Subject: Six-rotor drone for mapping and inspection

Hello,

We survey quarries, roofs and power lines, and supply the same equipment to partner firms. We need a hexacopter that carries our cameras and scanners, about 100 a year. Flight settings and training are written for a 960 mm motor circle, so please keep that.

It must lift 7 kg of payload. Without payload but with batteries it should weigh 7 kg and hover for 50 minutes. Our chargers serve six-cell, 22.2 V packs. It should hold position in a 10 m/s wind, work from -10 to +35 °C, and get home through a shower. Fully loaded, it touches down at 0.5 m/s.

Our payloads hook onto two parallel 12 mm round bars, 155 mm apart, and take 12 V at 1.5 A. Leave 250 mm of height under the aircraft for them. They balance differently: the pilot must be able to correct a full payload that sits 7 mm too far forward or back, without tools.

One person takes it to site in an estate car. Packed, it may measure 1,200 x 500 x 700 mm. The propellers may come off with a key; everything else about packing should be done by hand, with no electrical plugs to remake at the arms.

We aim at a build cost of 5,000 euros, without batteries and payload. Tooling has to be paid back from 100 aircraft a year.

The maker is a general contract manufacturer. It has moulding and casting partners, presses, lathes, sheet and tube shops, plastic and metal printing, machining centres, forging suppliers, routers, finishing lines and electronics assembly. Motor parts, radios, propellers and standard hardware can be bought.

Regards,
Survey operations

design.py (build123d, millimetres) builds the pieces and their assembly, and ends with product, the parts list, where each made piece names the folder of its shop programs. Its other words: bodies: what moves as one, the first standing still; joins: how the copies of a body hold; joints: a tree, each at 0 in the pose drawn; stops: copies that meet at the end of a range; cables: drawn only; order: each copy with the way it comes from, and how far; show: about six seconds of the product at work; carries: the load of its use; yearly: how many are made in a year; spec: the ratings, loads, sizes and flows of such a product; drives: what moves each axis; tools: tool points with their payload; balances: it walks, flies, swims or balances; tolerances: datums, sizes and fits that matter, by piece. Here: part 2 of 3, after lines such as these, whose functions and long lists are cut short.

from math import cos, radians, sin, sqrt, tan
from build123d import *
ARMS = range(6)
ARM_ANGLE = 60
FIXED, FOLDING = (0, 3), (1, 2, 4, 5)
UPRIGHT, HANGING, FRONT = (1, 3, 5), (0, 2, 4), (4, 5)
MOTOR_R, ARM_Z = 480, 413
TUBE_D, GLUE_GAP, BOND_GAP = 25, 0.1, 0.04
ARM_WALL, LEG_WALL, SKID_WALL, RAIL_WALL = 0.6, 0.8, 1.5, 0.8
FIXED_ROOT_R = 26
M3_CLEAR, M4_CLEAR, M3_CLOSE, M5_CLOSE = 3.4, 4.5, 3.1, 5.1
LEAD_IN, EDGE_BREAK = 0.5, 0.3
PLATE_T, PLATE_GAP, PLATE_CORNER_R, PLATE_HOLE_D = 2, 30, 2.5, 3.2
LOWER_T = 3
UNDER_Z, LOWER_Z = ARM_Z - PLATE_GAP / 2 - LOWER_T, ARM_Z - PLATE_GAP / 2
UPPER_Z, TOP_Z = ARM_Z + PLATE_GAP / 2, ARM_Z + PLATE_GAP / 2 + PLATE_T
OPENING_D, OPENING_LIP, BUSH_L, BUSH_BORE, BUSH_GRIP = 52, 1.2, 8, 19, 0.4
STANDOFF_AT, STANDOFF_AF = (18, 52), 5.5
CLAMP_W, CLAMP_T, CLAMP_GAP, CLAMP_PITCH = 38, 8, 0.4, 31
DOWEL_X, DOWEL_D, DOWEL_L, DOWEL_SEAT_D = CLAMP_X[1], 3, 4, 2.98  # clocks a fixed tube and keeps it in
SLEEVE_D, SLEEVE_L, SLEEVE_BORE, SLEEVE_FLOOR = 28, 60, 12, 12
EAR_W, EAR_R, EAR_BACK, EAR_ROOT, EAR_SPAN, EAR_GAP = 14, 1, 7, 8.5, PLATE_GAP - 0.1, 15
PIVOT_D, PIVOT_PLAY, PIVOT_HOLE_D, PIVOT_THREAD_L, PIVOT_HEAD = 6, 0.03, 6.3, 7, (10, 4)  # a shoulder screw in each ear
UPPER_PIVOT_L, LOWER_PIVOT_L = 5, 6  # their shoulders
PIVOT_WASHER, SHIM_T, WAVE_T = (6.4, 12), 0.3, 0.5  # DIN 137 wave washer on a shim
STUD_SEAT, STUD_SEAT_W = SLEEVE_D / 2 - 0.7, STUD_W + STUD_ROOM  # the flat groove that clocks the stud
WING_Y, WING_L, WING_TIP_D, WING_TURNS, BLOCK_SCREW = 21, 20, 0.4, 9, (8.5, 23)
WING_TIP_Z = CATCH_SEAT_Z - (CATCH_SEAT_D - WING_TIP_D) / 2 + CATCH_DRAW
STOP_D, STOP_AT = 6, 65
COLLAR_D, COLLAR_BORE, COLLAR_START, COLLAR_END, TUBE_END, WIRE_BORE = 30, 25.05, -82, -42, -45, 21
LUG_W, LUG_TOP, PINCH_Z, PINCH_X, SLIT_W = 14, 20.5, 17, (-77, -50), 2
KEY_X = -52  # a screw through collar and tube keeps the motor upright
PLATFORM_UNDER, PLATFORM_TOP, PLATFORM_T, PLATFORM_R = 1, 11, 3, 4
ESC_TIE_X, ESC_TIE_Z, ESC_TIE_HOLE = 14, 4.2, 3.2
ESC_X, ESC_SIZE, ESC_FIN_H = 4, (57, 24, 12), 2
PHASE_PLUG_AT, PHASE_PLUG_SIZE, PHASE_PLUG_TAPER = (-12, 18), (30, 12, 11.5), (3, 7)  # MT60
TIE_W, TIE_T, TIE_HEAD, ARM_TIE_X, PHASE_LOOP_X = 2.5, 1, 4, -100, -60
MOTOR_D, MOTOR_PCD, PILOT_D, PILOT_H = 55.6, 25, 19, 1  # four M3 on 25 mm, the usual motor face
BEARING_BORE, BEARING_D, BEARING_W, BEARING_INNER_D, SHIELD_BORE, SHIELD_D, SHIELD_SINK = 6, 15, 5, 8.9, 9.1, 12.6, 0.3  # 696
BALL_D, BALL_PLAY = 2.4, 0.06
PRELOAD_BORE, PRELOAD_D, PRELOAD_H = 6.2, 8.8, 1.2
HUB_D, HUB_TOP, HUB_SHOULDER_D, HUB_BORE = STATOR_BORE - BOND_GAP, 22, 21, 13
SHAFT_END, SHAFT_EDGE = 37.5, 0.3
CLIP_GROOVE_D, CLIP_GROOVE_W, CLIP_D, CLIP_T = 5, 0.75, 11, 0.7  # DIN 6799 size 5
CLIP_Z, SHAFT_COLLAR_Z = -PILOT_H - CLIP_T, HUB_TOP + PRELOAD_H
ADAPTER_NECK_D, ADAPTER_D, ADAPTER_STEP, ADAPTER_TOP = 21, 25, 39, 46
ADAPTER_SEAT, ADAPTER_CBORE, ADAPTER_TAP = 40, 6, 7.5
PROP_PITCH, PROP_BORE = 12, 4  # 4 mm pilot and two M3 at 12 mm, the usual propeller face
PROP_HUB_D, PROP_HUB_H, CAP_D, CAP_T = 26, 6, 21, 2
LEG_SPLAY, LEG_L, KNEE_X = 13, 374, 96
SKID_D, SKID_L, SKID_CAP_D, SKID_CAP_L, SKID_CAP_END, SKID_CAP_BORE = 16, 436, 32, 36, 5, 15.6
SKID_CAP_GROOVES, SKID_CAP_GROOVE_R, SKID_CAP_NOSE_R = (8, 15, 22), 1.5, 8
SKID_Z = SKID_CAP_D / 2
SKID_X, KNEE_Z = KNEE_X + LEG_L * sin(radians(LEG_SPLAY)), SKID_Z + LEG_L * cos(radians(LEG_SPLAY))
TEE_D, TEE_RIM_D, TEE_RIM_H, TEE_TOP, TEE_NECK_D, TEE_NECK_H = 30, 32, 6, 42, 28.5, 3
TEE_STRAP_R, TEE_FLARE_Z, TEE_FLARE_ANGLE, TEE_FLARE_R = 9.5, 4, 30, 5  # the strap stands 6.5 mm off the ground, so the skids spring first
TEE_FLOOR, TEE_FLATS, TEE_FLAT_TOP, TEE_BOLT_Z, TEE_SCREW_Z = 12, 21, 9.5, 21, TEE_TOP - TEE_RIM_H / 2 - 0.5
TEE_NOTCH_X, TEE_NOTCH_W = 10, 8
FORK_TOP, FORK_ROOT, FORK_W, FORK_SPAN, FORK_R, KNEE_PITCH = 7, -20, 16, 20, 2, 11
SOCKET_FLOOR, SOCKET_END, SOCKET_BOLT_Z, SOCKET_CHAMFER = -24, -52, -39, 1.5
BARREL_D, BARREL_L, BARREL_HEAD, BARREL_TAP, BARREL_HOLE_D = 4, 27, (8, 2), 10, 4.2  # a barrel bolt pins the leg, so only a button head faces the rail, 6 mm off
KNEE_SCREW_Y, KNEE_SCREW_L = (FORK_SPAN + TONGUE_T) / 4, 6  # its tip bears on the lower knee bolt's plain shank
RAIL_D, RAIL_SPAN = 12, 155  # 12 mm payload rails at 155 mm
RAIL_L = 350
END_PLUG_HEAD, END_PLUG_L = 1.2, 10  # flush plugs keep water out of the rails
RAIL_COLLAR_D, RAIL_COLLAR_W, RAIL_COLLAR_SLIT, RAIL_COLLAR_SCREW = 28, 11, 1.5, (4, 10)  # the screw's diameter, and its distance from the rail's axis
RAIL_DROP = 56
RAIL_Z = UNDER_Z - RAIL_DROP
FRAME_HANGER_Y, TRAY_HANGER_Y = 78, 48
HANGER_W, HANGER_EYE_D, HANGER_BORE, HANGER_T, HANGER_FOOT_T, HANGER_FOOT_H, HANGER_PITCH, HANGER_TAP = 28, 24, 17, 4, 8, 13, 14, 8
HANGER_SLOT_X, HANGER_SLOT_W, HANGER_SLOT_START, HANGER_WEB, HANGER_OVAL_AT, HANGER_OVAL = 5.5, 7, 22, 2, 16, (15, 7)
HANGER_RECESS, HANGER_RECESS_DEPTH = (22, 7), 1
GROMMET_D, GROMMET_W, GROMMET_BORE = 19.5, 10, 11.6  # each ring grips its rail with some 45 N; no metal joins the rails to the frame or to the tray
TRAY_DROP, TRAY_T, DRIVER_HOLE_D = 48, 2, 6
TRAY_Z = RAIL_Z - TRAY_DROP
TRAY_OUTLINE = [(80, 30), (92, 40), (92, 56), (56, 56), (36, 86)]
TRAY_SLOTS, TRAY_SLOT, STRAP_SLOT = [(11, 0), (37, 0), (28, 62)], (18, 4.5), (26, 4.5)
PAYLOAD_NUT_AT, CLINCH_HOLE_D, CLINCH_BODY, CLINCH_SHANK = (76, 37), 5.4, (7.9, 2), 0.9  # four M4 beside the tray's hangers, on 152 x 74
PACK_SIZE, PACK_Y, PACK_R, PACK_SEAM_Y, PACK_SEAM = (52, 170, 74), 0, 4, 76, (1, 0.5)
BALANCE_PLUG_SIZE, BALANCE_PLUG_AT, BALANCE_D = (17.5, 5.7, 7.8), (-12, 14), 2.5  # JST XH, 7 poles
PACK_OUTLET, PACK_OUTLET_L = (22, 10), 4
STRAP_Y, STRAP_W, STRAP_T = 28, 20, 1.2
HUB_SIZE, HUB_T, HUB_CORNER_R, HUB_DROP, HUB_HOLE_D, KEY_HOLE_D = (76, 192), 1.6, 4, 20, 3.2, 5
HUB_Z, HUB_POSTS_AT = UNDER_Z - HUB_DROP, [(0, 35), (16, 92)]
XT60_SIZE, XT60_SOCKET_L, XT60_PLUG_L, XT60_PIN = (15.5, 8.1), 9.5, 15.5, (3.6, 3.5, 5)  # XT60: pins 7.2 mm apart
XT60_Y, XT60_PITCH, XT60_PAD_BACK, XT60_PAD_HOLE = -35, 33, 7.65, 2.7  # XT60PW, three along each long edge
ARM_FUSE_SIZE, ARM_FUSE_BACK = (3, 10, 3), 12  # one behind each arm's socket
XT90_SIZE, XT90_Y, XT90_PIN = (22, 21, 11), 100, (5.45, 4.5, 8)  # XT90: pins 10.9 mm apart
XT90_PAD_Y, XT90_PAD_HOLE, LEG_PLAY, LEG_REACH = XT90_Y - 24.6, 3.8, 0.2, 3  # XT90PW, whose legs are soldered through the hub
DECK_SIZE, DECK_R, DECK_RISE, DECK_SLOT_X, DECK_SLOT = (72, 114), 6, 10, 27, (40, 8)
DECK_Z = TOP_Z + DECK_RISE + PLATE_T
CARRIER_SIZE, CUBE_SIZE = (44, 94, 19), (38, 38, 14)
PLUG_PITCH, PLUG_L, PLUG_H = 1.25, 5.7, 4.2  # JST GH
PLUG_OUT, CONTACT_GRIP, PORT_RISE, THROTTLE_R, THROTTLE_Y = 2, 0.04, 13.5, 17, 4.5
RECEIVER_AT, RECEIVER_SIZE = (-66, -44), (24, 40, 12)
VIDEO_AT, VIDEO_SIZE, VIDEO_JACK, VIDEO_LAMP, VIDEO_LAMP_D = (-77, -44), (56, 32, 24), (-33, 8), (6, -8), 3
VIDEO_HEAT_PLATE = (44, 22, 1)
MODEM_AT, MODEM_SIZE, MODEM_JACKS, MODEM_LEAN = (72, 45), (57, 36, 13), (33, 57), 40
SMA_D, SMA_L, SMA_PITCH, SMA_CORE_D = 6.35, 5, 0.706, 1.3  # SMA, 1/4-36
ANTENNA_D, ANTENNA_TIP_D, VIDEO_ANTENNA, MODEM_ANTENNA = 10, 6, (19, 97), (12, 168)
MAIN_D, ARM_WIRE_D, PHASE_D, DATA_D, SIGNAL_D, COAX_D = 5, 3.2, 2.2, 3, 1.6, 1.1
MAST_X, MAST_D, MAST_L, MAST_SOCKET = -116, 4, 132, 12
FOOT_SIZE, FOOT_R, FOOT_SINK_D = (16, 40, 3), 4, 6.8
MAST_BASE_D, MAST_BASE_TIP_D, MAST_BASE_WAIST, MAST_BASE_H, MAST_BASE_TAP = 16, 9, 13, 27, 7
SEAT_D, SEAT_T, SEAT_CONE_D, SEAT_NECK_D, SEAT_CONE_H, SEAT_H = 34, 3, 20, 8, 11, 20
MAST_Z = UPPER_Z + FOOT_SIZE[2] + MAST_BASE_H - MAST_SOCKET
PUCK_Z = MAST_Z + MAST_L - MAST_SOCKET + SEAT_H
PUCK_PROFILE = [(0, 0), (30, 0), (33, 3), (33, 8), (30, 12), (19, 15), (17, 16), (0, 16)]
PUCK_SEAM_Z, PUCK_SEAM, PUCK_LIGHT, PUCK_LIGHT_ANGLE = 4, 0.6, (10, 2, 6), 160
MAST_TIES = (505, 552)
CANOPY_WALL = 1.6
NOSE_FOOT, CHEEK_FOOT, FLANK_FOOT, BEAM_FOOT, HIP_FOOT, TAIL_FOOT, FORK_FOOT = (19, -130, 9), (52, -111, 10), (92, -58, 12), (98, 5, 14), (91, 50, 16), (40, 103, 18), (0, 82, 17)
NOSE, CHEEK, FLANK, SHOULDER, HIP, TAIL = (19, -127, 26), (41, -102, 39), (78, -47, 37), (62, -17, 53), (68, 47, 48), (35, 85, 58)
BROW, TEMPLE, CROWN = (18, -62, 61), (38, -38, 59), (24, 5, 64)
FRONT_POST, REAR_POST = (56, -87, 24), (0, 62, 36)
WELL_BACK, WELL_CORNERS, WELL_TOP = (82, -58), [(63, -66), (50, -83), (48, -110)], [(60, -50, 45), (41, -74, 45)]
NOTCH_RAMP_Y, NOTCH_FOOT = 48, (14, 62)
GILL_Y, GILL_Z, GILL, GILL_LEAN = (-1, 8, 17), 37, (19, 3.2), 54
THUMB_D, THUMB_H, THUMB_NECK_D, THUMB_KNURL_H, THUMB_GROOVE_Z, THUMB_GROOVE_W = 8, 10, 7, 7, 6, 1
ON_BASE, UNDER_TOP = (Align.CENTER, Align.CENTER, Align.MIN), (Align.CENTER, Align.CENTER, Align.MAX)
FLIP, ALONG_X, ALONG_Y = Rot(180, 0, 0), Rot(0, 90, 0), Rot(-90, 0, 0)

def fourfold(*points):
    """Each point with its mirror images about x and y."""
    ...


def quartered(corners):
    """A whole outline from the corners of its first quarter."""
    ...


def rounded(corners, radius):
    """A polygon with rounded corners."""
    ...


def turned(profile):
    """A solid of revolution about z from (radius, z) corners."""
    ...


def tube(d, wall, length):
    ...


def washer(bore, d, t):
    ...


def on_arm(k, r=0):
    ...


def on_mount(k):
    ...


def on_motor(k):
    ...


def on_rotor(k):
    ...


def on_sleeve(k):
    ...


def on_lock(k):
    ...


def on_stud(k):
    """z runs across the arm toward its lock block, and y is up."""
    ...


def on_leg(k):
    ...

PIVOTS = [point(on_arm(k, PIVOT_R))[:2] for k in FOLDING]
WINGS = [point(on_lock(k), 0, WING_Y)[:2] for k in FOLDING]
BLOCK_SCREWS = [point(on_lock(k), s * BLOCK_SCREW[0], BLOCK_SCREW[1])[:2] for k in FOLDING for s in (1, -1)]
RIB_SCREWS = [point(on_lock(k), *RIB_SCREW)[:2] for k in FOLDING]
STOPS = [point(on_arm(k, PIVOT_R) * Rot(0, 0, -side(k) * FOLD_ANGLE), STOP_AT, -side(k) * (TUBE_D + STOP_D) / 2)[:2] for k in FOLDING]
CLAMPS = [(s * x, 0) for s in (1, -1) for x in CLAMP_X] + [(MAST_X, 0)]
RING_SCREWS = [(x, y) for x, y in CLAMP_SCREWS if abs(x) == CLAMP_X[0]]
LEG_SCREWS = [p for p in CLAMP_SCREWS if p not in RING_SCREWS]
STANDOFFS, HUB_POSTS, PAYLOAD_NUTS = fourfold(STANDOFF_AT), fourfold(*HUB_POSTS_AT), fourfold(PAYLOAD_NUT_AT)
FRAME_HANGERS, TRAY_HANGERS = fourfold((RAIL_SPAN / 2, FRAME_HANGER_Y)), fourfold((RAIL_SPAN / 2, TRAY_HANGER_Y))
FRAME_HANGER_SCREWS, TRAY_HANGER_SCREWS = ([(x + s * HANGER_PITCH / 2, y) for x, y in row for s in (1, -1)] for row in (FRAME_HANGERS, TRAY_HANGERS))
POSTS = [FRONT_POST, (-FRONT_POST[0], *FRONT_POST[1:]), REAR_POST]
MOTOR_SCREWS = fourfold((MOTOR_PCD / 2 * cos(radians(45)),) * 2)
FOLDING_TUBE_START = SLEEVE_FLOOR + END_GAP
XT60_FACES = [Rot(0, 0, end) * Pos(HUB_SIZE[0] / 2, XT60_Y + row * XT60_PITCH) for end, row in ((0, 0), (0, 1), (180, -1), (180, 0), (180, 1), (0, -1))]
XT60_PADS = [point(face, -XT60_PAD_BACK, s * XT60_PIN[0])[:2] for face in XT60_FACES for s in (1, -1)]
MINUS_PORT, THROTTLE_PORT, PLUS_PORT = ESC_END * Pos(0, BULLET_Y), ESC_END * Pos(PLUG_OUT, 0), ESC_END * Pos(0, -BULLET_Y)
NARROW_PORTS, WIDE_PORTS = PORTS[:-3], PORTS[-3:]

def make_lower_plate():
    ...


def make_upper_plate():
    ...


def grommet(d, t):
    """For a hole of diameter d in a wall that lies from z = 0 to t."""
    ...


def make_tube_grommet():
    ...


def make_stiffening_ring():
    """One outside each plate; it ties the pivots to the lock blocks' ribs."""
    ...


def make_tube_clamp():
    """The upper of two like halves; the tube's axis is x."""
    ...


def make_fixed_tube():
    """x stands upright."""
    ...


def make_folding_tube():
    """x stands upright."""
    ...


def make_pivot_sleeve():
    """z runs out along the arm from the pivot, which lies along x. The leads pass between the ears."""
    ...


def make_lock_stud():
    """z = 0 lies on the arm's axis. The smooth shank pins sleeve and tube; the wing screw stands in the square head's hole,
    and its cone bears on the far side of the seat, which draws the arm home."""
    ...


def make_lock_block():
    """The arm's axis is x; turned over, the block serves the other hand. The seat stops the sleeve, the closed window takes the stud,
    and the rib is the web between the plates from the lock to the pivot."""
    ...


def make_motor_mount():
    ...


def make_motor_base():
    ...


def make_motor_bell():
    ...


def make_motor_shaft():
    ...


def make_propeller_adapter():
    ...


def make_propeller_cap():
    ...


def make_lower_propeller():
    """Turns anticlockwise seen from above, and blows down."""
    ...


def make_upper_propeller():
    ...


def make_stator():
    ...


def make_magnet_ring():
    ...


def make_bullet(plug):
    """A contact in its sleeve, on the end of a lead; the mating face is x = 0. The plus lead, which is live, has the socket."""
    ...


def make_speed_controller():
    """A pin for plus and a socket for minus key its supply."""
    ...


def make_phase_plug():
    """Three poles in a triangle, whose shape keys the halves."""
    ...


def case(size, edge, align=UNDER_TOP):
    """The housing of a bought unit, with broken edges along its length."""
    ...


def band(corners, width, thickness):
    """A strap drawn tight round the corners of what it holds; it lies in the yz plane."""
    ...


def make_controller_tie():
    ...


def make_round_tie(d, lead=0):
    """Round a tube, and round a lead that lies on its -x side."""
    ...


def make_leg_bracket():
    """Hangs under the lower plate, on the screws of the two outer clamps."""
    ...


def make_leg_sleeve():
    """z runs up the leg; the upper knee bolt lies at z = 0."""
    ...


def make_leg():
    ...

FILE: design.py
def make_tee():
    r, rim, neck, bore, strap, bead = TEE_D / 2, TEE_RIM_D / 2, TEE_NECK_D / 2, (TUBE_D + GLUE_GAP) / 2, TEE_STRAP_R, TEE_TOP - TEE_RIM_H
    flare = [(strap, 0), (strap, TEE_FLARE_Z), (strap + (TEE_TOP - TEE_FLARE_Z) * tan(radians(TEE_FLARE_ANGLE)), TEE_TOP)]
    with BuildPart() as tee:
        add(turned([(0, -strap), (r, -strap), (r, bead - TEE_NECK_H), (neck, bead - TEE_NECK_H), (neck, bead), (rim, bead), (rim, TEE_TOP - 1), (rim - 1, TEE_TOP),
                    (bore + LEAD_IN, TEE_TOP), (bore, TEE_TOP - LEAD_IN), (bore, TEE_FLOOR), (0, TEE_FLOOR)]))
        with BuildSketch(Plane.XZ) as front:
            Polygon(*flare, *[(-x, z) for x, z in reversed(flare)], align=None)
            fillet(front.vertices().group_by(Axis.Y)[1], TEE_FLARE_R)
            Circle(strap)
        extrude(amount=TEE_RIM_D, both=True, mode=Mode.INTERSECT)
        with Locations(Plane.YZ * Pos(0, TEE_SCREW_Z)):
            Cylinder(3 / 2, TEE_RIM_D, align=UNDER_TOP, mode=Mode.SUBTRACT)
        with Locations(*[(0, s * (TEE_FLATS + TEE_D) / 2, TEE_FLAT_TOP) for s in (1, -1)]):
            Box(TEE_D, TEE_D, TEE_D, align=UNDER_TOP, mode=Mode.SUBTRACT)
        with BuildSketch(Plane.XY.offset(TEE_FLAT_TOP)):
            with Locations(*fourfold((TEE_NOTCH_X + r, 0))):
                SlotOverall(TEE_D, TEE_NOTCH_W)
        extrude(amount=-TEE_D, mode=Mode.SUBTRACT)
        Cylinder((SKID_D + GLUE_GAP) / 2, TEE_D, rotation=(90, 0, 0), mode=Mode.SUBTRACT)
        with Locations(Plane.YZ, Plane.YZ * Pos(0, TEE_BOLT_Z)):
            Cylinder(M3_CLOSE / 2, 2 * TEE_D, mode=Mode.SUBTRACT)
    return tee.part


def make_skid():
    with BuildPart() as skid:
        add(tube(SKID_D, SKID_WALL, SKID_L))
        with Locations(Plane.YZ * Pos(0, SKID_L / 2)):
            Cylinder(M3_CLOSE / 2, 2 * SKID_D, mode=Mode.SUBTRACT)
    return skid.part


def make_skid_cap():
    """Open at z = 0."""
    with BuildPart() as cap:
        Cylinder(SKID_CAP_D / 2, SKID_CAP_L, align=ON_BASE)
        fillet(cap.edges().sort_by(Axis.Z)[-1], SKID_CAP_NOSE_R)
        chamfer(cap.edges().sort_by(Axis.Z)[0], 3)
        with Locations(*[(0, 0, z) for z in SKID_CAP_GROOVES]):
            Torus(SKID_CAP_D / 2 + 0.3, SKID_CAP_GROOVE_R, mode=Mode.SUBTRACT)
        Cylinder(SKID_CAP_BORE / 2, SKID_CAP_L - SKID_CAP_END, align=ON_BASE, mode=Mode.SUBTRACT)
    return cap.part


# ---- Rails and tray
def ring_post(drop):
    """The rail's axis is z; the foot lies at y = drop."""
    knee = drop - HANGER_FOOT_H
    slot = knee - HANGER_WEB - HANGER_SLOT_START
    with BuildPart() as hanger:
        with BuildSketch():
            with BuildLine():
                Polyline((HANGER_EYE_D / 2, 0), (HANGER_W / 2, knee), (HANGER_W / 2, drop), (-HANGER_W / 2, drop), (-HANGER_W / 2, knee), (-HANGER_EYE_D / 2, 0))
                ThreePointArc((-HANGER_EYE_D / 2, 0), (0, -HANGER_EYE_D / 2), (HANGER_EYE_D / 2, 0))
            make_face()
            Circle(HANGER_BORE / 2, mode=Mode.SUBTRACT)
            with Locations(*[(s * HANGER_SLOT_X, HANGER_SLOT_START + slot / 2) for s in (1, -1)]):
                SlotOverall(slot, HANGER_SLOT_W, rotation=90, mode=Mode.SUBTRACT)
            with Locations((0, HANGER_OVAL_AT)):
                SlotOverall(*HANGER_OVAL, mode=Mode.SUBTRACT)
        extrude(amount=HANGER_T / 2, both=True)
        with Locations((0, knee + HANGER_FOOT_H / 2)):
            Box(HANGER_W, HANGER_FOOT_H, HANGER_FOOT_T)
        for s in (1, -1):
            with BuildSketch(Plane.XY.offset(s * HANGER_FOOT_T / 2)):
                with Locations((0, knee + HANGER_FOOT_H / 2)):
                    SlotOverall(*HANGER_RECESS)
            extrude(amount=-s * HANGER_RECESS_DEPTH, mode=Mode.SUBTRACT)
        with Locations(*[Pos(s * HANGER_PITCH / 2, drop) * Rot(-90, 0, 0) for s in (1, -1)]):
            Hole(3 / 2, HANGER_TAP)
            Hole(2.5 / 2, HANGER_TAP + 1.5)
    return hanger.part


def make_hanger():
    return ring_post(RAIL_DROP)


def make_tray_hanger():
    return ring_post(TRAY_DROP)


def make_rail_ring():
    r, groove, bore, w, t = GROMMET_D / 2, HANGER_BORE / 2, GROMMET_BORE / 2, GROMMET_W / 2, HANGER_T / 2
    half = [(bore, w), (groove - LEAD_IN, w), (r, t + 1), (r, t), (groove, t)]
    return turned(half + [(x, -z) for x, z in reversed(half)])


def make_rail():
    return tube(RAIL_D, RAIL_WALL, RAIL_L)


def make_end_plug():
    r, neck = RAIL_D / 2, (RAIL_D + BUSH_GRIP) / 2 - RAIL_WALL
    return turned([(0, -END_PLUG_HEAD), (r - LEAD_IN, -END_PLUG_HEAD), (r, LEAD_IN - END_PLUG_HEAD), (r, 0), (neck, 0), (neck, END_PLUG_L - 1), (neck - 1, END_PLUG_L), (0, END_PLUG_L)])


def make_rail_collar():
    """A clamp collar, whose screw crosses its slit; the rail's axis is z."""
    d, y = RAIL_COLLAR_SCREW
    with BuildPart() as collar:
        add(washer(RAIL_D, RAIL_COLLAR_D, RAIL_COLLAR_W))
        Box(RAIL_COLLAR_SLIT, RAIL_COLLAR_D, RAIL_COLLAR_W, align=(Align.CENTER, Align.MIN, Align.MIN), mode=Mode.SUBTRACT)
        with Locations((0, y, RAIL_COLLAR_W / 2)):
            Cylinder(d / 2, 2 * d, rotation=(0, 90, 0))
    return collar.part


def make_tray():
    with BuildPart() as tray:
        with BuildSketch():
            add(rounded(quartered(TRAY_OUTLINE), 2 * PLATE_CORNER_R))
            with Locations(*fourfold(*TRAY_SLOTS)):
                SlotOverall(*TRAY_SLOT, rotation=90, mode=Mode.SUBTRACT)
            with Locations(*fourfold((PACK_SIZE[0] + STRAP_SLOT[1] / 2, STRAP_Y))):
                SlotOverall(*STRAP_SLOT, rotation=90, mode=Mode.SUBTRACT)
            with Locations(*TRAY_HANGER_SCREWS):
                Circle(PLATE_HOLE_D / 2, mode=Mode.SUBTRACT)
            with Locations(*PAYLOAD_NUTS):
                Circle(CLINCH_HOLE_D / 2, mode=Mode.SUBTRACT)
            with Locations(*fourfold(HUB_POSTS_AT[0])):  # a driver reaches the power hub's screws through these
                Circle(DRIVER_HOLE_D / 2, mode=Mode.SUBTRACT)
        extrude(amount=TRAY_T)
    return tray.part


def make_battery():
    with BuildPart() as pack:
        Box(*PACK_SIZE, align=ON_BASE)
        fillet(pack.edges(), PACK_R)
        for y in (PACK_SEAM_Y, -PACK_SEAM_Y):  # where the wrapper meets the end caps
            with BuildSketch(Plane.XZ.offset(y)):
                with Locations((0, PACK_SIZE[2] / 2)):
                    RectangleRounded(PACK_SIZE[0] + 1, PACK_SIZE[2] + 1, PACK_R)
                    RectangleRounded(PACK_SIZE[0] - 2 * PACK_SEAM[1], PACK_SIZE[2] - 2 * PACK_SEAM[1], PACK_R - PACK_SEAM[1], mode=Mode.SUBTRACT)
            extrude(amount=PACK_SEAM[0] / 2, both=True, mode=Mode.SUBTRACT)
        with Locations((BALANCE_PLUG_AT[0], PACK_SIZE[1] / 2, BALANCE_PLUG_AT[1])):  # the charging plug, parked on the pack's end
            Box(*BALANCE_PLUG_SIZE, align=(Align.CENTER, Align.MIN, Align.CENTER))
        with BuildSketch(Plane.XZ.offset(-PACK_SIZE[1] / 2)):
            with Locations((0, TRAY_DROP)):
                SlotOverall(*PACK_OUTLET)
        extrude(amount=-PACK_OUTLET_L)
    return pack.part


def make_battery_strap():
    half, top, cut = PACK_SIZE[0], PACK_SIZE[2], PACK_R * (2 - sqrt(2))
    right = [(half, -TRAY_T), (half, top - cut), (half - cut, top)]
    return band(right + [(-y, z) for y, z in reversed(right)], STRAP_W, STRAP_T)


# ---- Electrics
def make_power_hub():
    with BuildPart() as board:
        with BuildSketch():
            RectangleRounded(*HUB_SIZE, HUB_CORNER_R)
            with Locations(*HUB_POSTS):
                Circle(HUB_HOLE_D / 2, mode=Mode.SUBTRACT)
            with Locations(*PIVOTS):  # a key reaches the lower pivot bolts through these
                Circle(KEY_HOLE_D / 2, mode=Mode.SUBTRACT)
            with Locations(*XT60_PADS):
                Circle(XT60_PAD_HOLE / 2, mode=Mode.SUBTRACT)
            with Locations(*fourfold((XT90_PIN[0], XT90_PAD_Y))):
                Circle(XT90_PAD_HOLE / 2, mode=Mode.SUBTRACT)
        extrude(amount=HUB_T)
    return board.part


def make_deck():
    with BuildPart() as deck:
        with BuildSketch():
            RectangleRounded(*DECK_SIZE, DECK_R)
            with Locations(*fourfold((DECK_SLOT_X, 0))):
                SlotOverall(*DECK_SLOT, rotation=90, mode=Mode.SUBTRACT)
            with Locations(*STANDOFFS):
                Circle(M3_CLOSE / 2, mode=Mode.SUBTRACT)
        extrude(amount=PLATE_T)
    return deck.part


def make_signal_plug(poles, grip=0):
    """Its lead leaves at x = 0; the two cut corners key it."""
    with BuildPart() as plug:
        Box(PLUG_L, PLUG_PITCH * (poles + 1) - grip, PLUG_H, align=(Align.MAX, Align.CENTER, Align.CENTER))
        chamfer(plug.edges().filter_by(Axis.X).group_by(Axis.Z)[0], 1)
    return plug.part


def make_autopilot():
    narrow, wide = make_signal_plug(4, CONTACT_GRIP), make_signal_plug(6, CONTACT_GRIP)
    with BuildPart() as pilot:
        add(case(CARRIER_SIZE, 1.5, ON_BASE))
        with BuildSketch(Plane.XY.offset(CARRIER_SIZE[2])):
            RectangleRounded(*CUBE_SIZE[:2], 3)
        extrude(amount=CUBE_SIZE[2])
        for ports, socket in ((NARROW_PORTS, narrow), (WIDE_PORTS, wide)):
            with Locations(*ports):
                add(socket, mode=Mode.SUBTRACT)
    return pilot.part


def radio(size, edge, jacks, lamp=None, heat_plate=None):
    """A case that hangs under z = 0, with SMA jacks (y, z) and a lamp on its +x end, and a heat plate below."""
    with BuildPart() as unit:
        add(case(size, edge))
        with BuildSketch(Plane.YZ.offset(size[0] / 2)):
            with Locations(*jacks):
                Circle(SMA_D / 2)
                Circle(SMA_CORE_D / 2, mode=Mode.SUBTRACT)
        extrude(amount=SMA_L)
        if lamp:
            with Locations((size[0] / 2, *lamp)):
                Sphere(VIDEO_LAMP_D / 2)
        if heat_plate:
            with Locations((0, 0, -size[2])):
                Box(*heat_plate, align=UNDER_TOP)
    return unit.part


VIDEO_JACKS = [(VIDEO_AT[1] - VIDEO_JACK[0], -VIDEO_JACK[1])]
TELEMETRY_JACKS = [(y - MODEM_AT[1], -MODEM_SIZE[2] / 2) for y in MODEM_JACKS]


def make_antenna(reach, length, lean):
    """An SMA elbow along x, and the rod that hangs from it."""
    r, tip = ANTENNA_D / 2, ANTENNA_TIP_D / 2
    rod = turned([(0, r + 1), (r - 1, r + 1), (r, r), (r, -0.35 * length), (tip + 0.5, -0.65 * length), (tip, 2 - length), (tip - 1.5, -length), (0, -length)])
    with BuildPart() as antenna:
        with BuildSketch(Plane.YZ):
            Circle(r - 0.5)
        extrude(amount=reach)
        add(Pos(reach, 0, 0) * Rot(0, -lean, 0) * rod)
        with BuildSketch(Plane.YZ):
            Circle(SMA_D / 2)
        extrude(amount=SMA_L, mode=Mode.SUBTRACT)
        with BuildSketch(Plane.YZ):
            Circle(SMA_CORE_D / 2)
        extrude(amount=reach, mode=Mode.SUBTRACT)
    return antenna.part


def make_xt90(plug):
    """The mating face is y = 0. The plug, with the pins, is the aircraft's half; the pack's live half is the socket beyond it."""
    (width, length, height), (x, d, reach) = XT90_SIZE, XT90_PIN
    w, h = width / 2, height / 2
    with BuildPart() as half:
        with BuildSketch(Plane.XZ):
            Polygon((-w, -h), (w - 3, -h), (w, 3 - h), (w, h - 3), (w - 3, h), (-w, h), align=None)
        extrude(amount=length if plug else -length)
        with BuildSketch(Plane.XZ):
            with Locations((x, 0), (-x, 0)):
                Circle((d if plug else d - CONTACT_GRIP) / 2)
        extrude(amount=-reach, mode=Mode.ADD if plug else Mode.SUBTRACT)
        if plug:
            leg, back = (XT90_PAD_HOLE - LEG_PLAY) / 2, XT90_PAD_Y - XT90_Y
            with Locations((x, back, 0), (-x, back, 0)):
                Box(d, 2 * (-back - length), d)
                Cylinder(leg, h + LEG_REACH, align=UNDER_TOP)
    return half.part


def make_xt60(plug):
    """The mating face is x = 0; two cut corners key it. The socket, which is live, lies on the hub, and its legs are soldered through it."""
    (width, height), (y, d, reach) = XT60_SIZE, XT60_PIN
    with BuildPart() as half:
        with BuildSketch(Plane.YZ) as section:
            Rectangle(width, height)
            chamfer(section.vertices().group_by(Axis.X)[0], height / 3)
        extrude(amount=XT60_PLUG_L if plug else -XT60_SOCKET_L)
        with BuildSketch(Plane.YZ):
            with Locations((y, 0), (-y, 0)):
                Circle((d if plug else d - CONTACT_GRIP) / 2)
        extrude(amount=-reach, mode=Mode.ADD if plug else Mode.SUBTRACT)
        if not plug:
            with Locations((-XT60_PAD_BACK, y), (-XT60_PAD_BACK, -y)):
                Cylinder((XT60_PAD_HOLE - LEG_PLAY) / 2, height / 2 + LEG_REACH, align=UNDER_TOP)
    return half.part


# ---- Mast
def make_mast_foot():
    with BuildPart() as foot:
        with BuildSketch():
            RectangleRounded(*FOOT_SIZE[:2], FOOT_R)
            with Locations(*fourfold((0, CLAMP_PITCH / 2))):
                Circle(M3_CLEAR / 2, mode=Mode.SUBTRACT)
        extrude(amount=FOOT_SIZE[2])
        with Locations(FLIP):
            CounterSinkHole(M3_CLEAR / 2, FOOT_SINK_D / 2, counter_sink_angle=90)
    return foot.part


def make_mast_base():
    r, bore, floor = MAST_BASE_D / 2, (MAST_D + GLUE_GAP) / 2, MAST_BASE_H - MAST_SOCKET
    return turned([(1.5, 0), (r - LEAD_IN, 0), (r, LEAD_IN), (r, MAST_BASE_WAIST), (MAST_BASE_TIP_D / 2, MAST_BASE_H), (bore, MAST_BASE_H), (bore, floor), (0, floor),
                   (0, MAST_BASE_TAP + 2), (1.25, MAST_BASE_TAP + 2), (1.25, MAST_BASE_TAP), (1.5, MAST_BASE_TAP)])


def make_mast():
    with BuildPart() as rod:
        Cylinder(MAST_D / 2, MAST_L, align=ON_BASE)
    return rod.part


def make_puck_seat():
    bore, under = (MAST_D + GLUE_GAP) / 2, SEAT_H - SEAT_T
    return turned([(bore, 0), (SEAT_NECK_D / 2 - LEAD_IN, 0), (SEAT_NECK_D / 2, LEAD_IN), (SEAT_NECK_D / 2, under - SEAT_CONE_H), (SEAT_CONE_D / 2, under), (SEAT_D / 2, under),
                   (SEAT_D / 2, SEAT_H), (0, SEAT_H), (0, MAST_SOCKET), (bore, MAST_SOCKET)])


def make_puck():
    """With the seam between its shells and the window of its status light."""
    r = max(x for x, _ in PUCK_PROFILE)
    with BuildPart() as puck:
        add(turned(PUCK_PROFILE))
        with Locations((0, 0, PUCK_SEAM_Z)):
            add(washer(2 * (r - PUCK_SEAM), 2 * (r + PUCK_SEAM), PUCK_SEAM), mode=Mode.SUBTRACT)
        with Locations(Rot(0, 0, PUCK_LIGHT_ANGLE) * Pos(r, 0, PUCK_SEAM_Z + PUCK_LIGHT[2] / 2)):
            Box(*PUCK_LIGHT, align=ON_BASE, mode=Mode.SUBTRACT)
    return puck.part


# ---- Canopy
def left(corner):
    return (-corner[0], *corner[1:])


def faceted(facets, within, inset):
    """The body round the point `within` that planes through three corners each bound, every plane set in by `inset`."""
    with BuildPart() as body:
        Box(300, 300, 200)
        for a, b, c in ([Vector(p) for p in facet] for facet in facets):
            out = (b - a).cross(c - a).normalized()
            out = out if out.dot(a - Vector(within)) > 0 else -out
            split(bisect_by=Plane(a - out * inset, z_dir=out), keep=Keep.BOTTOM)
    return body.part


def canopy_body(inset):
    """The canopy's skin, or with an inset the room under it."""
    both = lambda facets: facets + [[left(p) for p in facet] for facet in facets]
    well, notch = FRONT_POST[2] + CANOPY_WALL, REAR_POST[2] + CANOPY_WALL
    back, inner, corner, front = [(*p, well) for p in (WELL_BACK, *WELL_CORNERS)]
    skin = [(NOSE_FOOT, left(NOSE_FOOT), NOSE), (NOSE, left(NOSE), BROW), (BROW, left(BROW), CROWN)] + both([
        (NOSE_FOOT, CHEEK_FOOT, NOSE), (NOSE, CHEEK_FOOT, CHEEK), (CHEEK_FOOT, FLANK_FOOT, CHEEK), (FLANK_FOOT, BEAM_FOOT, FLANK), (BEAM_FOOT, HIP_FOOT, HIP),
        (FLANK, BEAM_FOOT, HIP), (HIP_FOOT, TAIL_FOOT, TAIL), (CHEEK, FLANK, SHOULDER), (TEMPLE, SHOULDER, CROWN), (CROWN, SHOULDER, TAIL)])
    nut_well = [(back, inner, front), (back, inner, WELL_TOP[0]), (inner, corner, WELL_TOP[1]), (corner, front, CHEEK)]
    tail_notch = [((0, NOTCH_RAMP_Y, notch), (*NOTCH_FOOT, notch), left((*NOTCH_FOOT, notch))), (CROWN, left(CROWN), (0, NOTCH_RAMP_Y, notch))] + both([(CROWN, TAIL, (*NOTCH_FOOT, notch))])
    with BuildPart() as body:
        add(faceted(skin, (0, 0, 30), inset))
        for wells in (nut_well, [[left(p) for p in facet] for facet in nut_well]):
            add(faceted(wells, (wells[0][0][0], -100, 60), -inset), mode=Mode.SUBTRACT)
        add(faceted(tail_notch, (0, 70, 70), -inset), mode=Mode.SUBTRACT)
        add(faceted(both([(FORK_FOOT, TAIL_FOOT, TAIL)]), (0, 140, 30), -inset), mode=Mode.SUBTRACT)
    return body.part


def make_canopy():
    with BuildPart() as canopy:
        add(canopy_body(0) & faceted([(NOSE_FOOT, left(NOSE_FOOT), TAIL_FOOT)], (0, 0, 30), 0))
        add(canopy_body(CANOPY_WALL), mode=Mode.SUBTRACT)
        with BuildSketch(Plane.YZ):
            with Locations(*[(y, GILL_Z) for y in GILL_Y]):
                SlotOverall(*GILL, rotation=GILL_LEAN)
        extrude(amount=BEAM_FOOT[0], both=True, mode=Mode.SUBTRACT)
        with Locations(*POSTS):
            Cylinder(M3_CLEAR / 2, 4 * CANOPY_WALL, mode=Mode.SUBTRACT)
    return canopy.part

def make_thumb_nut():
    r, neck, low = THUMB_D / 2, THUMB_NECK_D / 2, THUMB_H - THUMB_KNURL_H
    groove = [(r, THUMB_GROOVE_Z), (neck, THUMB_GROOVE_Z), (neck, THUMB_GROOVE_Z + THUMB_GROOVE_W), (r, THUMB_GROOVE_Z + THUMB_GROOVE_W)]
    return turned([(1.5, 0), (neck, 0), (neck, low - LEAD_IN), (r, low), *groove, (r, THUMB_H - LEAD_IN), (r - LEAD_IN, THUMB_H), (1.5, THUMB_H)])


# ---- Standard parts
def make_screw(d, length, head):
    """head: "cap" (ISO 4762), "button" (ISO 7380) or "sunk" (ISO 10642)."""
    r, k = d / 2, d - 3
    cap, dome, rise = (2.75, 3.5, 4.25)[k], (2.85, 3.8, 4.75)[k], (1.65, 2.2, 2.75)[k]
    outline, key = {"cap": ([(r, 0), (cap, 0), (cap, 0.9 * d), (cap - 0.1 * d, d), (0, d)], (2.5, 3, 4)[k]),
                    "button": ([(r, 0), (dome, 0), (dome, 0.15 * rise), (0.8 * dome, 0.65 * rise), (0.45 * dome, rise), (0, rise)], (2, 2.5, 3)[k]),
                    "sunk": ([(r, -1.86), (3.36, 0), (0, 0)], 2)}[head]
    with BuildPart() as screw:
        add(turned([(0, -length), (0.77 * r, -length), (r, 0.12 * d - length), *outline]))
        with BuildSketch(Plane.XY.offset(outline[-1][1])):
            RegularPolygon(key / 2, 6, major_radius=False)
        extrude(amount=-0.4 * d, mode=Mode.SUBTRACT)
    return screw.part


def make_pivot_bolt(shoulder):
    """A shoulder screw; the shoulder seats at z = 0."""
    r, head, top = (PIVOT_D - PIVOT_PLAY) / 2, PIVOT_HEAD[0] / 2, shoulder + PIVOT_HEAD[1]
    with BuildPart() as screw:
        add(turned([(0, -PIVOT_THREAD_L), (2 - LEAD_IN, -PIVOT_THREAD_L), (2, LEAD_IN - PIVOT_THREAD_L), (2, 0), (r - SHAFT_EDGE, 0), (r, SHAFT_EDGE), (r, shoulder), (head, shoulder),
                    (head, top - LEAD_IN), (head - LEAD_IN, top), (0, top)]))
        with BuildSketch(Plane.XY.offset(top)):
            RegularPolygon(3 / 2, 6, major_radius=False)
        extrude(amount=-2.5, mode=Mode.SUBTRACT)
    return screw.part


def make_barrel_bolt():
    """A smooth barrel with a button head, tapped M3 at its end; the head bears at z = 0."""
    r, bore, (d, h) = BARREL_D / 2, 3 / 2, BARREL_HEAD
    with BuildPart() as bolt:
        add(turned([(0, BARREL_TAP - BARREL_L), (bore, BARREL_TAP - BARREL_L), (bore, -BARREL_L), (r - SHAFT_EDGE, -BARREL_L), (r, SHAFT_EDGE - BARREL_L), (r, 0),
                    (d / 2, 0), (d / 2, 0.15 * h), (0.4 * d, 0.65 * h), (0.25 * d, h), (0, h)]))
        with BuildSketch(Plane.XY.offset(h)):
            RegularPolygon(2.5 / 2, 6, major_radius=False)
        extrude(amount=-0.8 * h, mode=Mode.SUBTRACT)
    return bolt.part


def make_clinch_nut():
    (d, h), shank = CLINCH_BODY, CLINCH_HOLE_D / 2
    return turned([(2, -CLINCH_SHANK), (shank, -CLINCH_SHANK), (shank, 0), (d / 2, 0), (d / 2, h), (2, h)])


def make_dowel():
    r, edge = DOWEL_D / 2, SHAFT_EDGE
    return turned([(0, 0), (r - edge, 0), (r, edge), (r, DOWEL_L - edge), (r - edge, DOWEL_L), (0, DOWEL_L)])


def make_lock_nut(d):
    """ISO 10511."""
    flats, height, collar = {3: (5.5, 2.4, 4), 5: (8, 4.7, 6.2)}[d]
    with BuildPart() as nut:
        with BuildSketch():
            RegularPolygon(flats / 2, 6, major_radius=False)
        extrude(amount=height)
        Cylinder(0.47 * flats, collar, align=ON_BASE)
        Cylinder(d / 2, collar, align=ON_BASE, mode=Mode.SUBTRACT)
    return nut.part


def wings(span, hub, height, d):
    with BuildPart() as head:
        Cone(hub / 2, 0.4 * hub, height / 2, align=ON_BASE)
        with BuildSketch(Plane.XZ):
            right = [(0.4 * hub, 0.15 * height), (span / 2, 0.7 * height), (0.45 * span, height), (0.3 * span, height), (0.6 * d, 0.45 * height)]
            Polygon(*right, *[(-x, z) for x, z in reversed(right)], align=None)
        extrude(amount=0.2 * d, both=True)
    return head.part


def make_wing_screw():
    """M4, with low wings and a 90 degree cone point."""
    with BuildPart() as screw:
        add(wings(17.6, 8, 8.6, 4))
        add(turned([(0, -WING_L), (WING_TIP_D / 2, -WING_L), (2, 2 - WING_TIP_D / 2 - WING_L), (2, 0), (0, 0)]))
    return screw.part


def make_wing_nut():
    """DIN 315 M3."""
    with BuildPart() as nut:
        add(wings(15, 6, 7.8, 3))
        Cylinder(3 / 2, 8, align=ON_BASE, mode=Mode.SUBTRACT)
    return nut.part


def make_standoff(length, stud=0, round_d=0):
    """M3, tapped through, or tapped below with a stud on top."""
    with BuildPart() as post:
        with BuildSketch():
            Circle(round_d / 2) if round_d else RegularPolygon(STANDOFF_AF / 2, 6, major_radius=False)
        extrude(amount=length)
        if stud:
            Cylinder(3 / 2, length + stud, align=ON_BASE)
        Cylinder(3 / 2, 8 if stud else length, align=ON_BASE, mode=Mode.SUBTRACT)
    return post.part


def ball_track(d):
    return Pos(0, 0, BEARING_W / 2) * Torus((BEARING_BORE + BEARING_D) / 4, d / 2, mode=Mode.PRIVATE)


def make_outer_ring():
    """With the balls and the two sunken shields, which the clip passes."""
    half = [(SHIELD_BORE / 2, SHIELD_SINK), (SHIELD_D / 2, SHIELD_SINK), (SHIELD_D / 2, 0), (BEARING_D / 2, 0)]
    with BuildPart() as ring:
        add(turned(half + [(r, BEARING_W - z) for r, z in reversed(half)]))
        add(ball_track(BALL_D))
    return ring.part


def make_inner_ring():
    with BuildPart() as ring:
        add(washer(BEARING_BORE, BEARING_INNER_D, BEARING_W))
        add(ball_track(BALL_D + BALL_PLAY), mode=Mode.SUBTRACT)
    return ring.part


def make_e_clip():
    with BuildPart() as clip:
        with BuildSketch():
            Circle(CLIP_D / 2)
            Circle(CLIP_GROOVE_D / 2, mode=Mode.SUBTRACT)
            Rectangle(CLIP_D, 0.82 * CLIP_GROOVE_D, align=(Align.MIN, Align.CENTER), mode=Mode.SUBTRACT)
        extrude(amount=CLIP_T)
    return clip.part


ENDS = (Rot(0, 0, 0), Rot(0, 0, 180))
VIDEO_PLACE, MODEM_PLACE = Pos(*VIDEO_AT, UNDER_Z) * Rot(0, 0, 180), Pos(*MODEM_AT, UNDER_Z)
XT90_PLACE = Pos(0, XT90_Y, HUB_Z + XT90_SIZE[2] / 2)
XT60_PLACES = [Pos(0, 0, HUB_Z + XT60_SIZE[1] / 2) * face for face in XT60_FACES]
ESC_PLACE = Pos(ESC_X, 0, PLATFORM_UNDER)
PACK_PLACES = [Pos(0, PACK_Y, TRAY_Z) * end * Pos(-PACK_SIZE[0] / 2, 0) for end in ENDS]
ABOVE, BELOW = Pos(0, 0, ARM_Z), Pos(0, 0, ARM_Z) * FLIP  # the arms' plane, seen from each side
RING_FACES = (Pos(0, 0, TOP_Z + PLATE_T), Pos(0, 0, UNDER_Z - PLATE_T) * FLIP)
EARS = [Pos(x, y) * face for x, y in PIVOTS for face in RING_FACES]
PROP_Z = ADAPTER_TOP + PROP_HUB_H / 2

if __name__ == "__main__":
    clamp, block, sleeve, stud, mount = make_tube_clamp(), make_lock_block(), make_pivot_sleeve(), make_lock_stud(), make_motor_mount()
    fixed_tube, folding_tube, wing_screw = make_fixed_tube(), make_folding_tube(), make_wing_screw()
    base, bell, shaft, adapter, cap = make_motor_base(), make_motor_bell(), make_motor_shaft(), make_propeller_adapter(), make_propeller_cap()
    stator, magnets, clip, lower_prop, upper_prop = make_stator(), make_magnet_ring(), make_e_clip(), make_lower_propeller(), make_upper_propeller()
    preload_washer, inner_ring, outer_ring = washer(PRELOAD_BORE, PRELOAD_D, PRELOAD_H), make_inner_ring(), make_outer_ring()
    esc, phase_plug, esc_tie, arm_tie, mast_tie = make_speed_controller(), make_phase_plug(), make_controller_tie(), make_round_tie(TUBE_D), make_round_tie(MAST_D, DATA_D + 0.5)
    bracket, leg_sleeve, leg, tee, skid, skid_cap = make_leg_bracket(), make_leg_sleeve(), make_leg(), make_tee(), make_skid(), make_skid_cap()
    hanger, tray_hanger, rail_ring, rail, battery, strap = make_hanger(), make_tray_hanger(), make_rail_ring(), make_rail(), make_battery(), make_battery_strap()
    end_plug, barrel_bolt, clinch_nut, ring, dowel = make_end_plug(), make_barrel_bolt(), make_clinch_nut(), make_stiffening_ring(), make_dowel()
    socket, plug, arm_socket, arm_plug, modem_antenna = make_xt90(False), make_xt90(True), make_xt60(False), make_xt60(True), make_antenna(*MODEM_ANTENNA, MODEM_LEAN)
    signal_plug, wide_plug, lead_socket, lead_plug = make_signal_plug(4), make_signal_plug(6), make_bullet(False), make_bullet(True)
    sleeve_grommet, tube_grommet = grommet(SLEEVE_BORE, SLEEVE_FLOOR - EAR_ROOT), make_tube_grommet()
    deck_post, hub_post, fold_stop = make_standoff(DECK_RISE), make_standoff(HUB_DROP), make_standoff(PLATE_GAP, round_d=STOP_D)
    rail_collar, arm_fuse = make_rail_collar(), case(ARM_FUSE_SIZE, EDGE_BREAK, ON_BASE)
    front_post, rear_post, thumb_nut = make_standoff(FRONT_POST[2], 8), make_standoff(REAR_POST[2], 8), make_thumb_nut()
    cap_m3 = {length: make_screw(3, length, "cap") for length in (4, 8, 14, 40, 45)}
    button_m3 = {length: make_screw(3, length, "button") for length in (4, 6, 8, 10, 25, 35)}
    pivot_bolt, lower_pivot_bolt, pivot_shim, pivot_washer = make_pivot_bolt(UPPER_PIVOT_L), make_pivot_bolt(LOWER_PIVOT_L), washer(*PIVOT_WASHER, SHIM_T), washer(*PIVOT_WASHER, WAVE_T)
    stud_screw, knee_bolt = make_screw(4, 8, "button"), make_screw(5, 30, "cap")
    nut_m3, nut_m5, wing_nut = make_lock_nut(3), make_lock_nut(5), make_wing_nut()
    bearings = [on_motor(k) * Pos(0, 0, z) for k in ARMS for z in (-PILOT_H, HUB_TOP - BEARING_W)]
    mast_screws = [(MAST_X, s * CLAMP_PITCH / 2) for s in (1, -1)]

    assembly = Compound(children=[
        Pos(0, 0, UNDER_Z) * make_lower_plate(),  # Lower plate-1
        Pos(0, 0, UPPER_Z) * make_upper_plate(),  # Upper plate-1
        Pos(0, 0, UPPER_Z) * grommet(OPENING_D, PLATE_T),  # Plate grommet-1
        Pos(0, 0, UNDER_Z) * grommet(OPENING_D, LOWER_T),  # Lower grommet-1
        *[Pos(0, 0, z) * ring for z in (TOP_Z, UNDER_Z - PLATE_T)],  # Stiffening ring
        *[Pos(x, y, ARM_Z) * half * clamp for half in (FLIP, Rot(0, 0, 0)) for x, y in CLAMPS],  # Tube clamp
        *[on_arm(k, DOWEL_X) * Pos(0, 0, PLATE_GAP / 2 - DOWEL_L) * dowel for k in FIXED],  # Clamp dowel
        *[Pos(x, y, TOP_Z + PLATE_T) * cap_m3[45] for x, y in RING_SCREWS],  # Ring screw
        *[Pos(x, y, TOP_Z) * cap_m3[40] for x, y in LEG_SCREWS],  # Clamp screw
        *[Pos(x, y, UPPER_Z + FOOT_SIZE[2]) * cap_m3[40] for x, y in mast_screws],  # Clamp screw
        *[Pos(x, y, UNDER_Z - PLATE_T) * FLIP * nut_m3 for x, y in RING_SCREWS],  # Clamp nut
        *[Pos(x, y, LOWER_Z) * FLIP * nut_m3 for x, y in mast_screws],  # Clamp nut
        *[on_arm(k, FIXED_ROOT_R) * ALONG_X * fixed_tube for k in FIXED],  # Fixed tube
        *[on_arm(k, FIXED_ROOT_R) * ALONG_X * tube_grommet for k in FIXED],  # Tube grommet
        *[on_sleeve(k) * Pos(0, 0, FOLDING_TUBE_START) * folding_tube for k in FOLDING],  # Folding tube
        *[on_sleeve(k) * sleeve for k in FOLDING],  # Pivot sleeve
        *[on_sleeve(k) * Pos(0, 0, EAR_ROOT) * sleeve_grommet for k in FOLDING],  # Sleeve grommet
        *[on_stud(k) * stud for k in FOLDING],  # Lock stud
        *[on_stud(k) * Pos(0, 0, -STUD_SEAT) * FLIP * stud_screw for k in FOLDING],  # Stud screw
        *[Pos(x, y) * ABOVE * Pos(0, 0, EAR_SPAN / 2) * pivot_bolt for x, y in PIVOTS],  # Pivot bolt
        *[Pos(x, y) * BELOW * Pos(0, 0, EAR_SPAN / 2) * lower_pivot_bolt for x, y in PIVOTS],  # Lower pivot bolt
        *[ear * pivot_shim for ear in EARS],  # Pivot shim
        *[ear * Pos(0, 0, SHIM_T) * pivot_washer for ear in EARS],  # Friction washer
        *[on_lock(k) * block for k in FOLDING],  # Lock block
        *[Pos(x, y, ARM_Z + WING_TIP_Z + WING_L) * wing_screw for x, y in WINGS],  # Wing screw
        *[Pos(x, y, LOWER_Z) * fold_stop for x, y in STOPS],  # Fold stop
        *[Pos(x, y, UNDER_Z) * FLIP * button_m3[8] for x, y in BLOCK_SCREWS + STOPS],  # Lower plate screw
        *[Pos(x, y, TOP_Z) * button_m3[8] for x, y in BLOCK_SCREWS + STOPS],  # Upper plate screw
        *[Pos(x, y) * face * button_m3[10] for face in RING_FACES for x, y in RIB_SCREWS],  # Rib screw
        *[on_mount(k) * mount for k in ARMS if k not in FRONT],  # Motor mount
        *[on_mount(k) * mount for k in FRONT],  # Front motor mount
        *[on_mount(k) * Pos(x, -LUG_W / 2, PINCH_Z) * ALONG_Y * FLIP * cap_m3[14] for k in ARMS for x in PINCH_X],  # Pinch screw
        *[on_mount(k) * Pos(KEY_X, 0, -COLLAR_D / 2) * FLIP * button_m3[4] for k in ARMS],  # Mount screw
        *[on_motor(k) * base for k in ARMS],  # Motor base
        *[on_motor(k) * Pos(x, y, -PLATFORM_T) * FLIP * cap_m3[8] for k in ARMS for x, y in MOTOR_SCREWS],  # Motor screw
        *[on_motor(k) * stator for k in ARMS],  # Stator
        *[place * outer_ring for place in bearings],  # Bearing outer ring
        *[place * inner_ring for place in bearings],  # Bearing inner ring
        *[on_rotor(k) * shaft for k in ARMS],  # Motor shaft
        *[on_rotor(k) * Pos(0, 0, HUB_TOP) * preload_washer for k in ARMS],  # Preload washer
        *[on_rotor(k) * Pos(0, 0, CLIP_Z) * clip for k in ARMS],  # Shaft clip
        *[on_rotor(k) * bell for k in ARMS],  # Motor bell
        *[on_rotor(k) * magnets for k in ARMS],  # Magnet ring
        *[on_rotor(k) * adapter for k in ARMS],  # Propeller adapter
        *[on_rotor(k) * Pos(0, s * PROP_PITCH / 2, ADAPTER_SEAT) * cap_m3[14] for k in ARMS for s in (1, -1)],  # Adapter screw
        *[on_rotor(k) * Pos(0, 0, PROP_Z) * upper_prop for k in UPRIGHT],  # Upper propeller
        *[on_rotor(k) * Pos(0, 0, PROP_Z) * FLIP * lower_prop for k in HANGING],  # Lower propeller
        *[on_rotor(k) * Pos(0, 0, ADAPTER_TOP + PROP_HUB_H) * cap for k in ARMS],  # Propeller cap
        *[on_rotor(k) * Pos(s * PROP_PITCH / 2, 0, ADAPTER_TOP + PROP_HUB_H + CAP_T) * cap_m3[14] for k in ARMS for s in (1, -1)],  # Propeller screw
        *[on_mount(k) * ESC_PLACE * esc for k in ARMS],  # Speed controller
        *[on_mount(k) * ESC_PLACE * PLUS_PORT * lead_socket for k in ARMS],  # Lead socket
        *[on_mount(k) * ESC_PLACE * MINUS_PORT * lead_plug for k in ARMS],  # Lead plug
        *[on_mount(k) * ESC_PLACE * THROTTLE_PORT * signal_plug for k in ARMS],  # Throttle plug
        *[on_mount(k) * Pos(*PHASE_PLUG_AT, PLATFORM_UNDER) * phase_plug for k in ARMS],  # Phase plug
        *[on_mount(k) * Pos(s * ESC_TIE_X, 0, 0) * esc_tie for k in ARMS for s in (1, -1)],  # Controller tie
        *[on_arm(k, MOTOR_R + ARM_TIE_X) * Rot(0, -90, 0) * arm_tie for k in ARMS],  # Arm tie
        *[Rot(0, 0, ARM_ANGLE * k) * Pos(0, 0, UNDER_Z) * bracket for k in FIXED],  # Leg bracket
        *[on_leg(k) * Pos(0, 0, LEG_L) * leg_sleeve for k in FIXED],  # Leg sleeve
        *[on_leg(k) * Pos(0, FORK_SPAN / 2, LEG_L - s) * ALONG_Y * knee_bolt for k in FIXED for s in (0, KNEE_PITCH)],  # Knee bolt
        *[on_leg(k) * Pos(0, -FORK_SPAN / 2, LEG_L - s) * ALONG_Y * FLIP * nut_m5 for k in FIXED for s in (0, KNEE_PITCH)],  # Knee nut
        *[on_leg(k) * Pos(5 / 2 + KNEE_SCREW_L, KNEE_SCREW_Y, LEG_L - KNEE_PITCH) * ALONG_X * button_m3[KNEE_SCREW_L] for k in FIXED],  # Knee screw
        *[on_leg(k) * Pos(0, 0, TEE_FLOOR) * leg for k in FIXED],  # Leg
        *[on_leg(k) * tee for k in FIXED],  # Tee
        *[on_leg(k) * Pos(0, -SKID_L / 2, 0) * ALONG_Y * skid for k in FIXED],  # Skid
        *[on_leg(k) * Pos(SLEEVE_D / 2, 0, LEG_L + SOCKET_BOLT_Z) * ALONG_X * barrel_bolt for k in FIXED],  # Barrel bolt
        *[on_leg(k) * Pos(-SLEEVE_D / 2, 0, LEG_L + SOCKET_BOLT_Z) * ALONG_X * FLIP * button_m3[8] for k in FIXED],  # Barrel screw
        *[on_leg(k) * Pos(TEE_D / 2, 0, TEE_BOLT_Z) * ALONG_X * button_m3[35] for k in FIXED],  # Leg bolt
        *[on_leg(k) * Pos(TEE_STRAP_R, 0, 0) * ALONG_X * button_m3[25] for k in FIXED],  # Skid bolt
        *[on_leg(k) * Pos(-TUBE_D / 2 - 4, 0, TEE_SCREW_Z) * ALONG_X * FLIP * cap_m3[4] for k in FIXED],  # Tee screw
        *[on_leg(k) * Pos(-TEE_STRAP_R, 0, 0) * ALONG_X * FLIP * nut_m3 for k in FIXED],  # Leg nut
        *[on_leg(k) * Pos(-TEE_D / 2, 0, TEE_BOLT_Z) * ALONG_X * FLIP * wing_nut for k in FIXED],  # Tee wing nut
        *[Pos(s * SKID_X, 0, SKID_Z) * ALONG_Y * Pos(0, 0, SKID_L / 2 + SKID_CAP_END - SKID_CAP_L) * skid_cap for s in (1, -1)],  # Rear skid cap
        *[Pos(s * SKID_X, 0, SKID_Z) * ALONG_Y * FLIP * Pos(0, 0, SKID_L / 2 + SKID_CAP_END - SKID_CAP_L) * skid_cap for s in (1, -1)],  # Front skid cap
        *[Pos(x, y, RAIL_Z) * Rot(90, 0, 0) * hanger for x, y in FRAME_HANGERS],  # Hanger
        *[Pos(x, y, RAIL_Z) * ALONG_Y * tray_hanger for x, y in TRAY_HANGERS],  # Tray hanger
        *[Pos(x, y, RAIL_Z) * ALONG_Y * rail_ring for x, y in FRAME_HANGERS + TRAY_HANGERS],  # Rail ring
        *[Pos(x, y, LOWER_Z) * button_m3[10] for x, y in FRAME_HANGER_SCREWS],  # Hanger screw
        *[Pos(x, y, TRAY_Z - TRAY_T) * FLIP * cap_m3[8] for x, y in TRAY_HANGER_SCREWS],  # Tray screw
        *[Pos(s * RAIL_SPAN / 2, -RAIL_L / 2, RAIL_Z) * ALONG_Y * rail for s in (1, -1)],  # Rail
        *[Pos(s * RAIL_SPAN / 2, 0, RAIL_Z) * end * Pos(0, -RAIL_L / 2) * ALONG_Y * end_plug for end in ENDS for s in (1, -1)],  # End plug
        *[Pos(s * RAIL_SPAN / 2, 0, RAIL_Z) * end * Pos(0, -FRAME_HANGER_Y - GROMMET_W / 2 - RAIL_COLLAR_W) * ALONG_Y * rail_collar for end in ENDS for s in (1, -1)],  # Rail collar
        Pos(0, 0, TRAY_Z - TRAY_T) * make_tray(),  # Tray-1
        *[Pos(x, y, TRAY_Z) * clinch_nut for x, y in PAYLOAD_NUTS],  # Payload nut
        *[place * battery for place in PACK_PLACES],  # Battery
        *[Pos(0, s * STRAP_Y, TRAY_Z) * Rot(0, 0, 90) * strap for s in (1, -1)],  # Battery strap
        Pos(0, 0, HUB_Z - HUB_T) * make_power_hub(),  # Power hub-1
        *[Pos(x, y, HUB_Z) * hub_post for x, y in HUB_POSTS],  # Hub standoff
        *[Pos(x, y, z) * turn * button_m3[8] for z, turn in ((LOWER_Z, Rot(0, 0, 0)), (HUB_Z - HUB_T, FLIP)) for x, y in HUB_POSTS],  # Hub screw
        *[place * arm_socket for place in XT60_PLACES],  # Arm socket
        *[place * arm_plug for place in XT60_PLACES],  # Arm plug
        *[Pos(0, 0, HUB_Z) * face * Pos(-ARM_FUSE_BACK, 0) * arm_fuse for face in XT60_FACES],  # Arm fuse
        ENDS[0] * XT90_PLACE * socket,  # Rear socket-1
        ENDS[0] * XT90_PLACE * plug,  # Rear plug-1
        ENDS[1] * XT90_PLACE * socket,  # Front socket-1
        ENDS[1] * XT90_PLACE * plug,  # Front plug-1
        VIDEO_PLACE * radio(VIDEO_SIZE, 4, VIDEO_JACKS, VIDEO_LAMP, VIDEO_HEAT_PLATE),  # Video transmitter-1
        VIDEO_PLACE * Pos(VIDEO_SIZE[0] / 2, *VIDEO_JACKS[0]) * make_antenna(*VIDEO_ANTENNA, 0),  # Video antenna-1
        MODEM_PLACE * radio(MODEM_SIZE, 1, TELEMETRY_JACKS),  # Modem-1
        *[MODEM_PLACE * Pos(MODEM_SIZE[0] / 2, y, z) * modem_antenna for y, z in TELEMETRY_JACKS],  # Modem antenna
        *[Pos(x, y, TOP_Z) * deck_post for x, y in STANDOFFS],  # Deck standoff
        *[Pos(x, y, z) * turn * button_m3[6] for z, turn in ((UPPER_Z, FLIP), (DECK_Z, Rot(0, 0, 0))) for x, y in STANDOFFS],  # Deck screw
        Pos(0, 0, DECK_Z - PLATE_T) * make_deck(),  # Deck-1
        Pos(0, 0, DECK_Z) * make_autopilot(),  # Autopilot-1
        *[Pos(0, 0, DECK_Z) * port * signal_plug for port in NARROW_PORTS],  # Signal plug
        *[Pos(0, 0, DECK_Z) * port * wide_plug for port in WIDE_PORTS],  # Wide signal plug
        Pos(*RECEIVER_AT, TOP_Z) * case(RECEIVER_SIZE, 1, ON_BASE),  # Receiver-1
        Pos(MAST_X, 0, UPPER_Z) * make_mast_foot(),  # Mast foot-1
        Pos(MAST_X, 0, UPPER_Z) * FLIP * make_screw(3, 8, "sunk"),  # Mast screw-1
        Pos(MAST_X, 0, UPPER_Z + FOOT_SIZE[2]) * make_mast_base(),  # Mast base-1
        Pos(MAST_X, 0, MAST_Z) * make_mast(),  # Mast-1
        Pos(MAST_X, 0, PUCK_Z - SEAT_H) * make_puck_seat(),  # Puck seat-1
        Pos(MAST_X, 0, PUCK_Z) * make_puck(),  # Satellite puck-1
        *[Pos(MAST_X, 0, z) * Rot(0, 0, -90) * mast_tie for z in MAST_TIES],  # Mast tie
        *[Pos(x, y, TOP_Z) * front_post for x, y, _ in POSTS[:2]],  # Front canopy post
        Pos(*REAR_POST[:2], TOP_Z) * rear_post,  # Rear canopy post-1
        *[Pos(x, y, UPPER_Z) * FLIP * button_m3[8] for x, y, _ in POSTS],  # Post screw
        Pos(0, 0, TOP_Z) * make_canopy(),  # Canopy-1
        *[Pos(x, y, TOP_Z + z + CANOPY_WALL) * thumb_nut for x, y, z in POSTS],  # Thumb nut
    ])


# ---- The product
def made(folder, material, finish, **more):
    return {"folder": folder, "material": material, "finish": finish, **more}


def unit(name, finish, material, grams, **more):
    return {"bought": name, "finish": finish, "material": material, "grams": grams, **more}


def thread(start, end, d=3, male=False):
    return {"male": male, "d": d, "pitch": {3: 0.5, 4: 0.7, SMA_D: SMA_PITCH}[d], "from": list(start), "to": list(end)}


def standoff(length, grams, stud=0, shape="hexagon"):
    threads = [thread((0, 0, 0), (0, 0, 8 if stud else length))] + [thread((0, 0, length), (0, 0, length + stud), male=True)] * bool(stud)
    return unit(f"{shape} spacer M3 x {length}, aluminium, {'male-female' if stud else 'female-female'}", BLACK, ALLOY, grams, threads=threads)


def shoulder_screw(shoulder, grams):
    return unit(f"socket shoulder screw M4, shoulder {PIVOT_D} x {shoulder}", "stainless steel", "stainless steel 303", grams, threads=[thread((0, 0, 0), (0, 0, -PIVOT_THREAD_L), 4, True)])


def jacks(size, places):
    return [thread((size[0] / 2, y, z), (size[0] / 2 + SMA_L, y, z), SMA_D, True) for y, z in places]


def black(name):
    return {"bought": name, "finish": "blackened steel"}
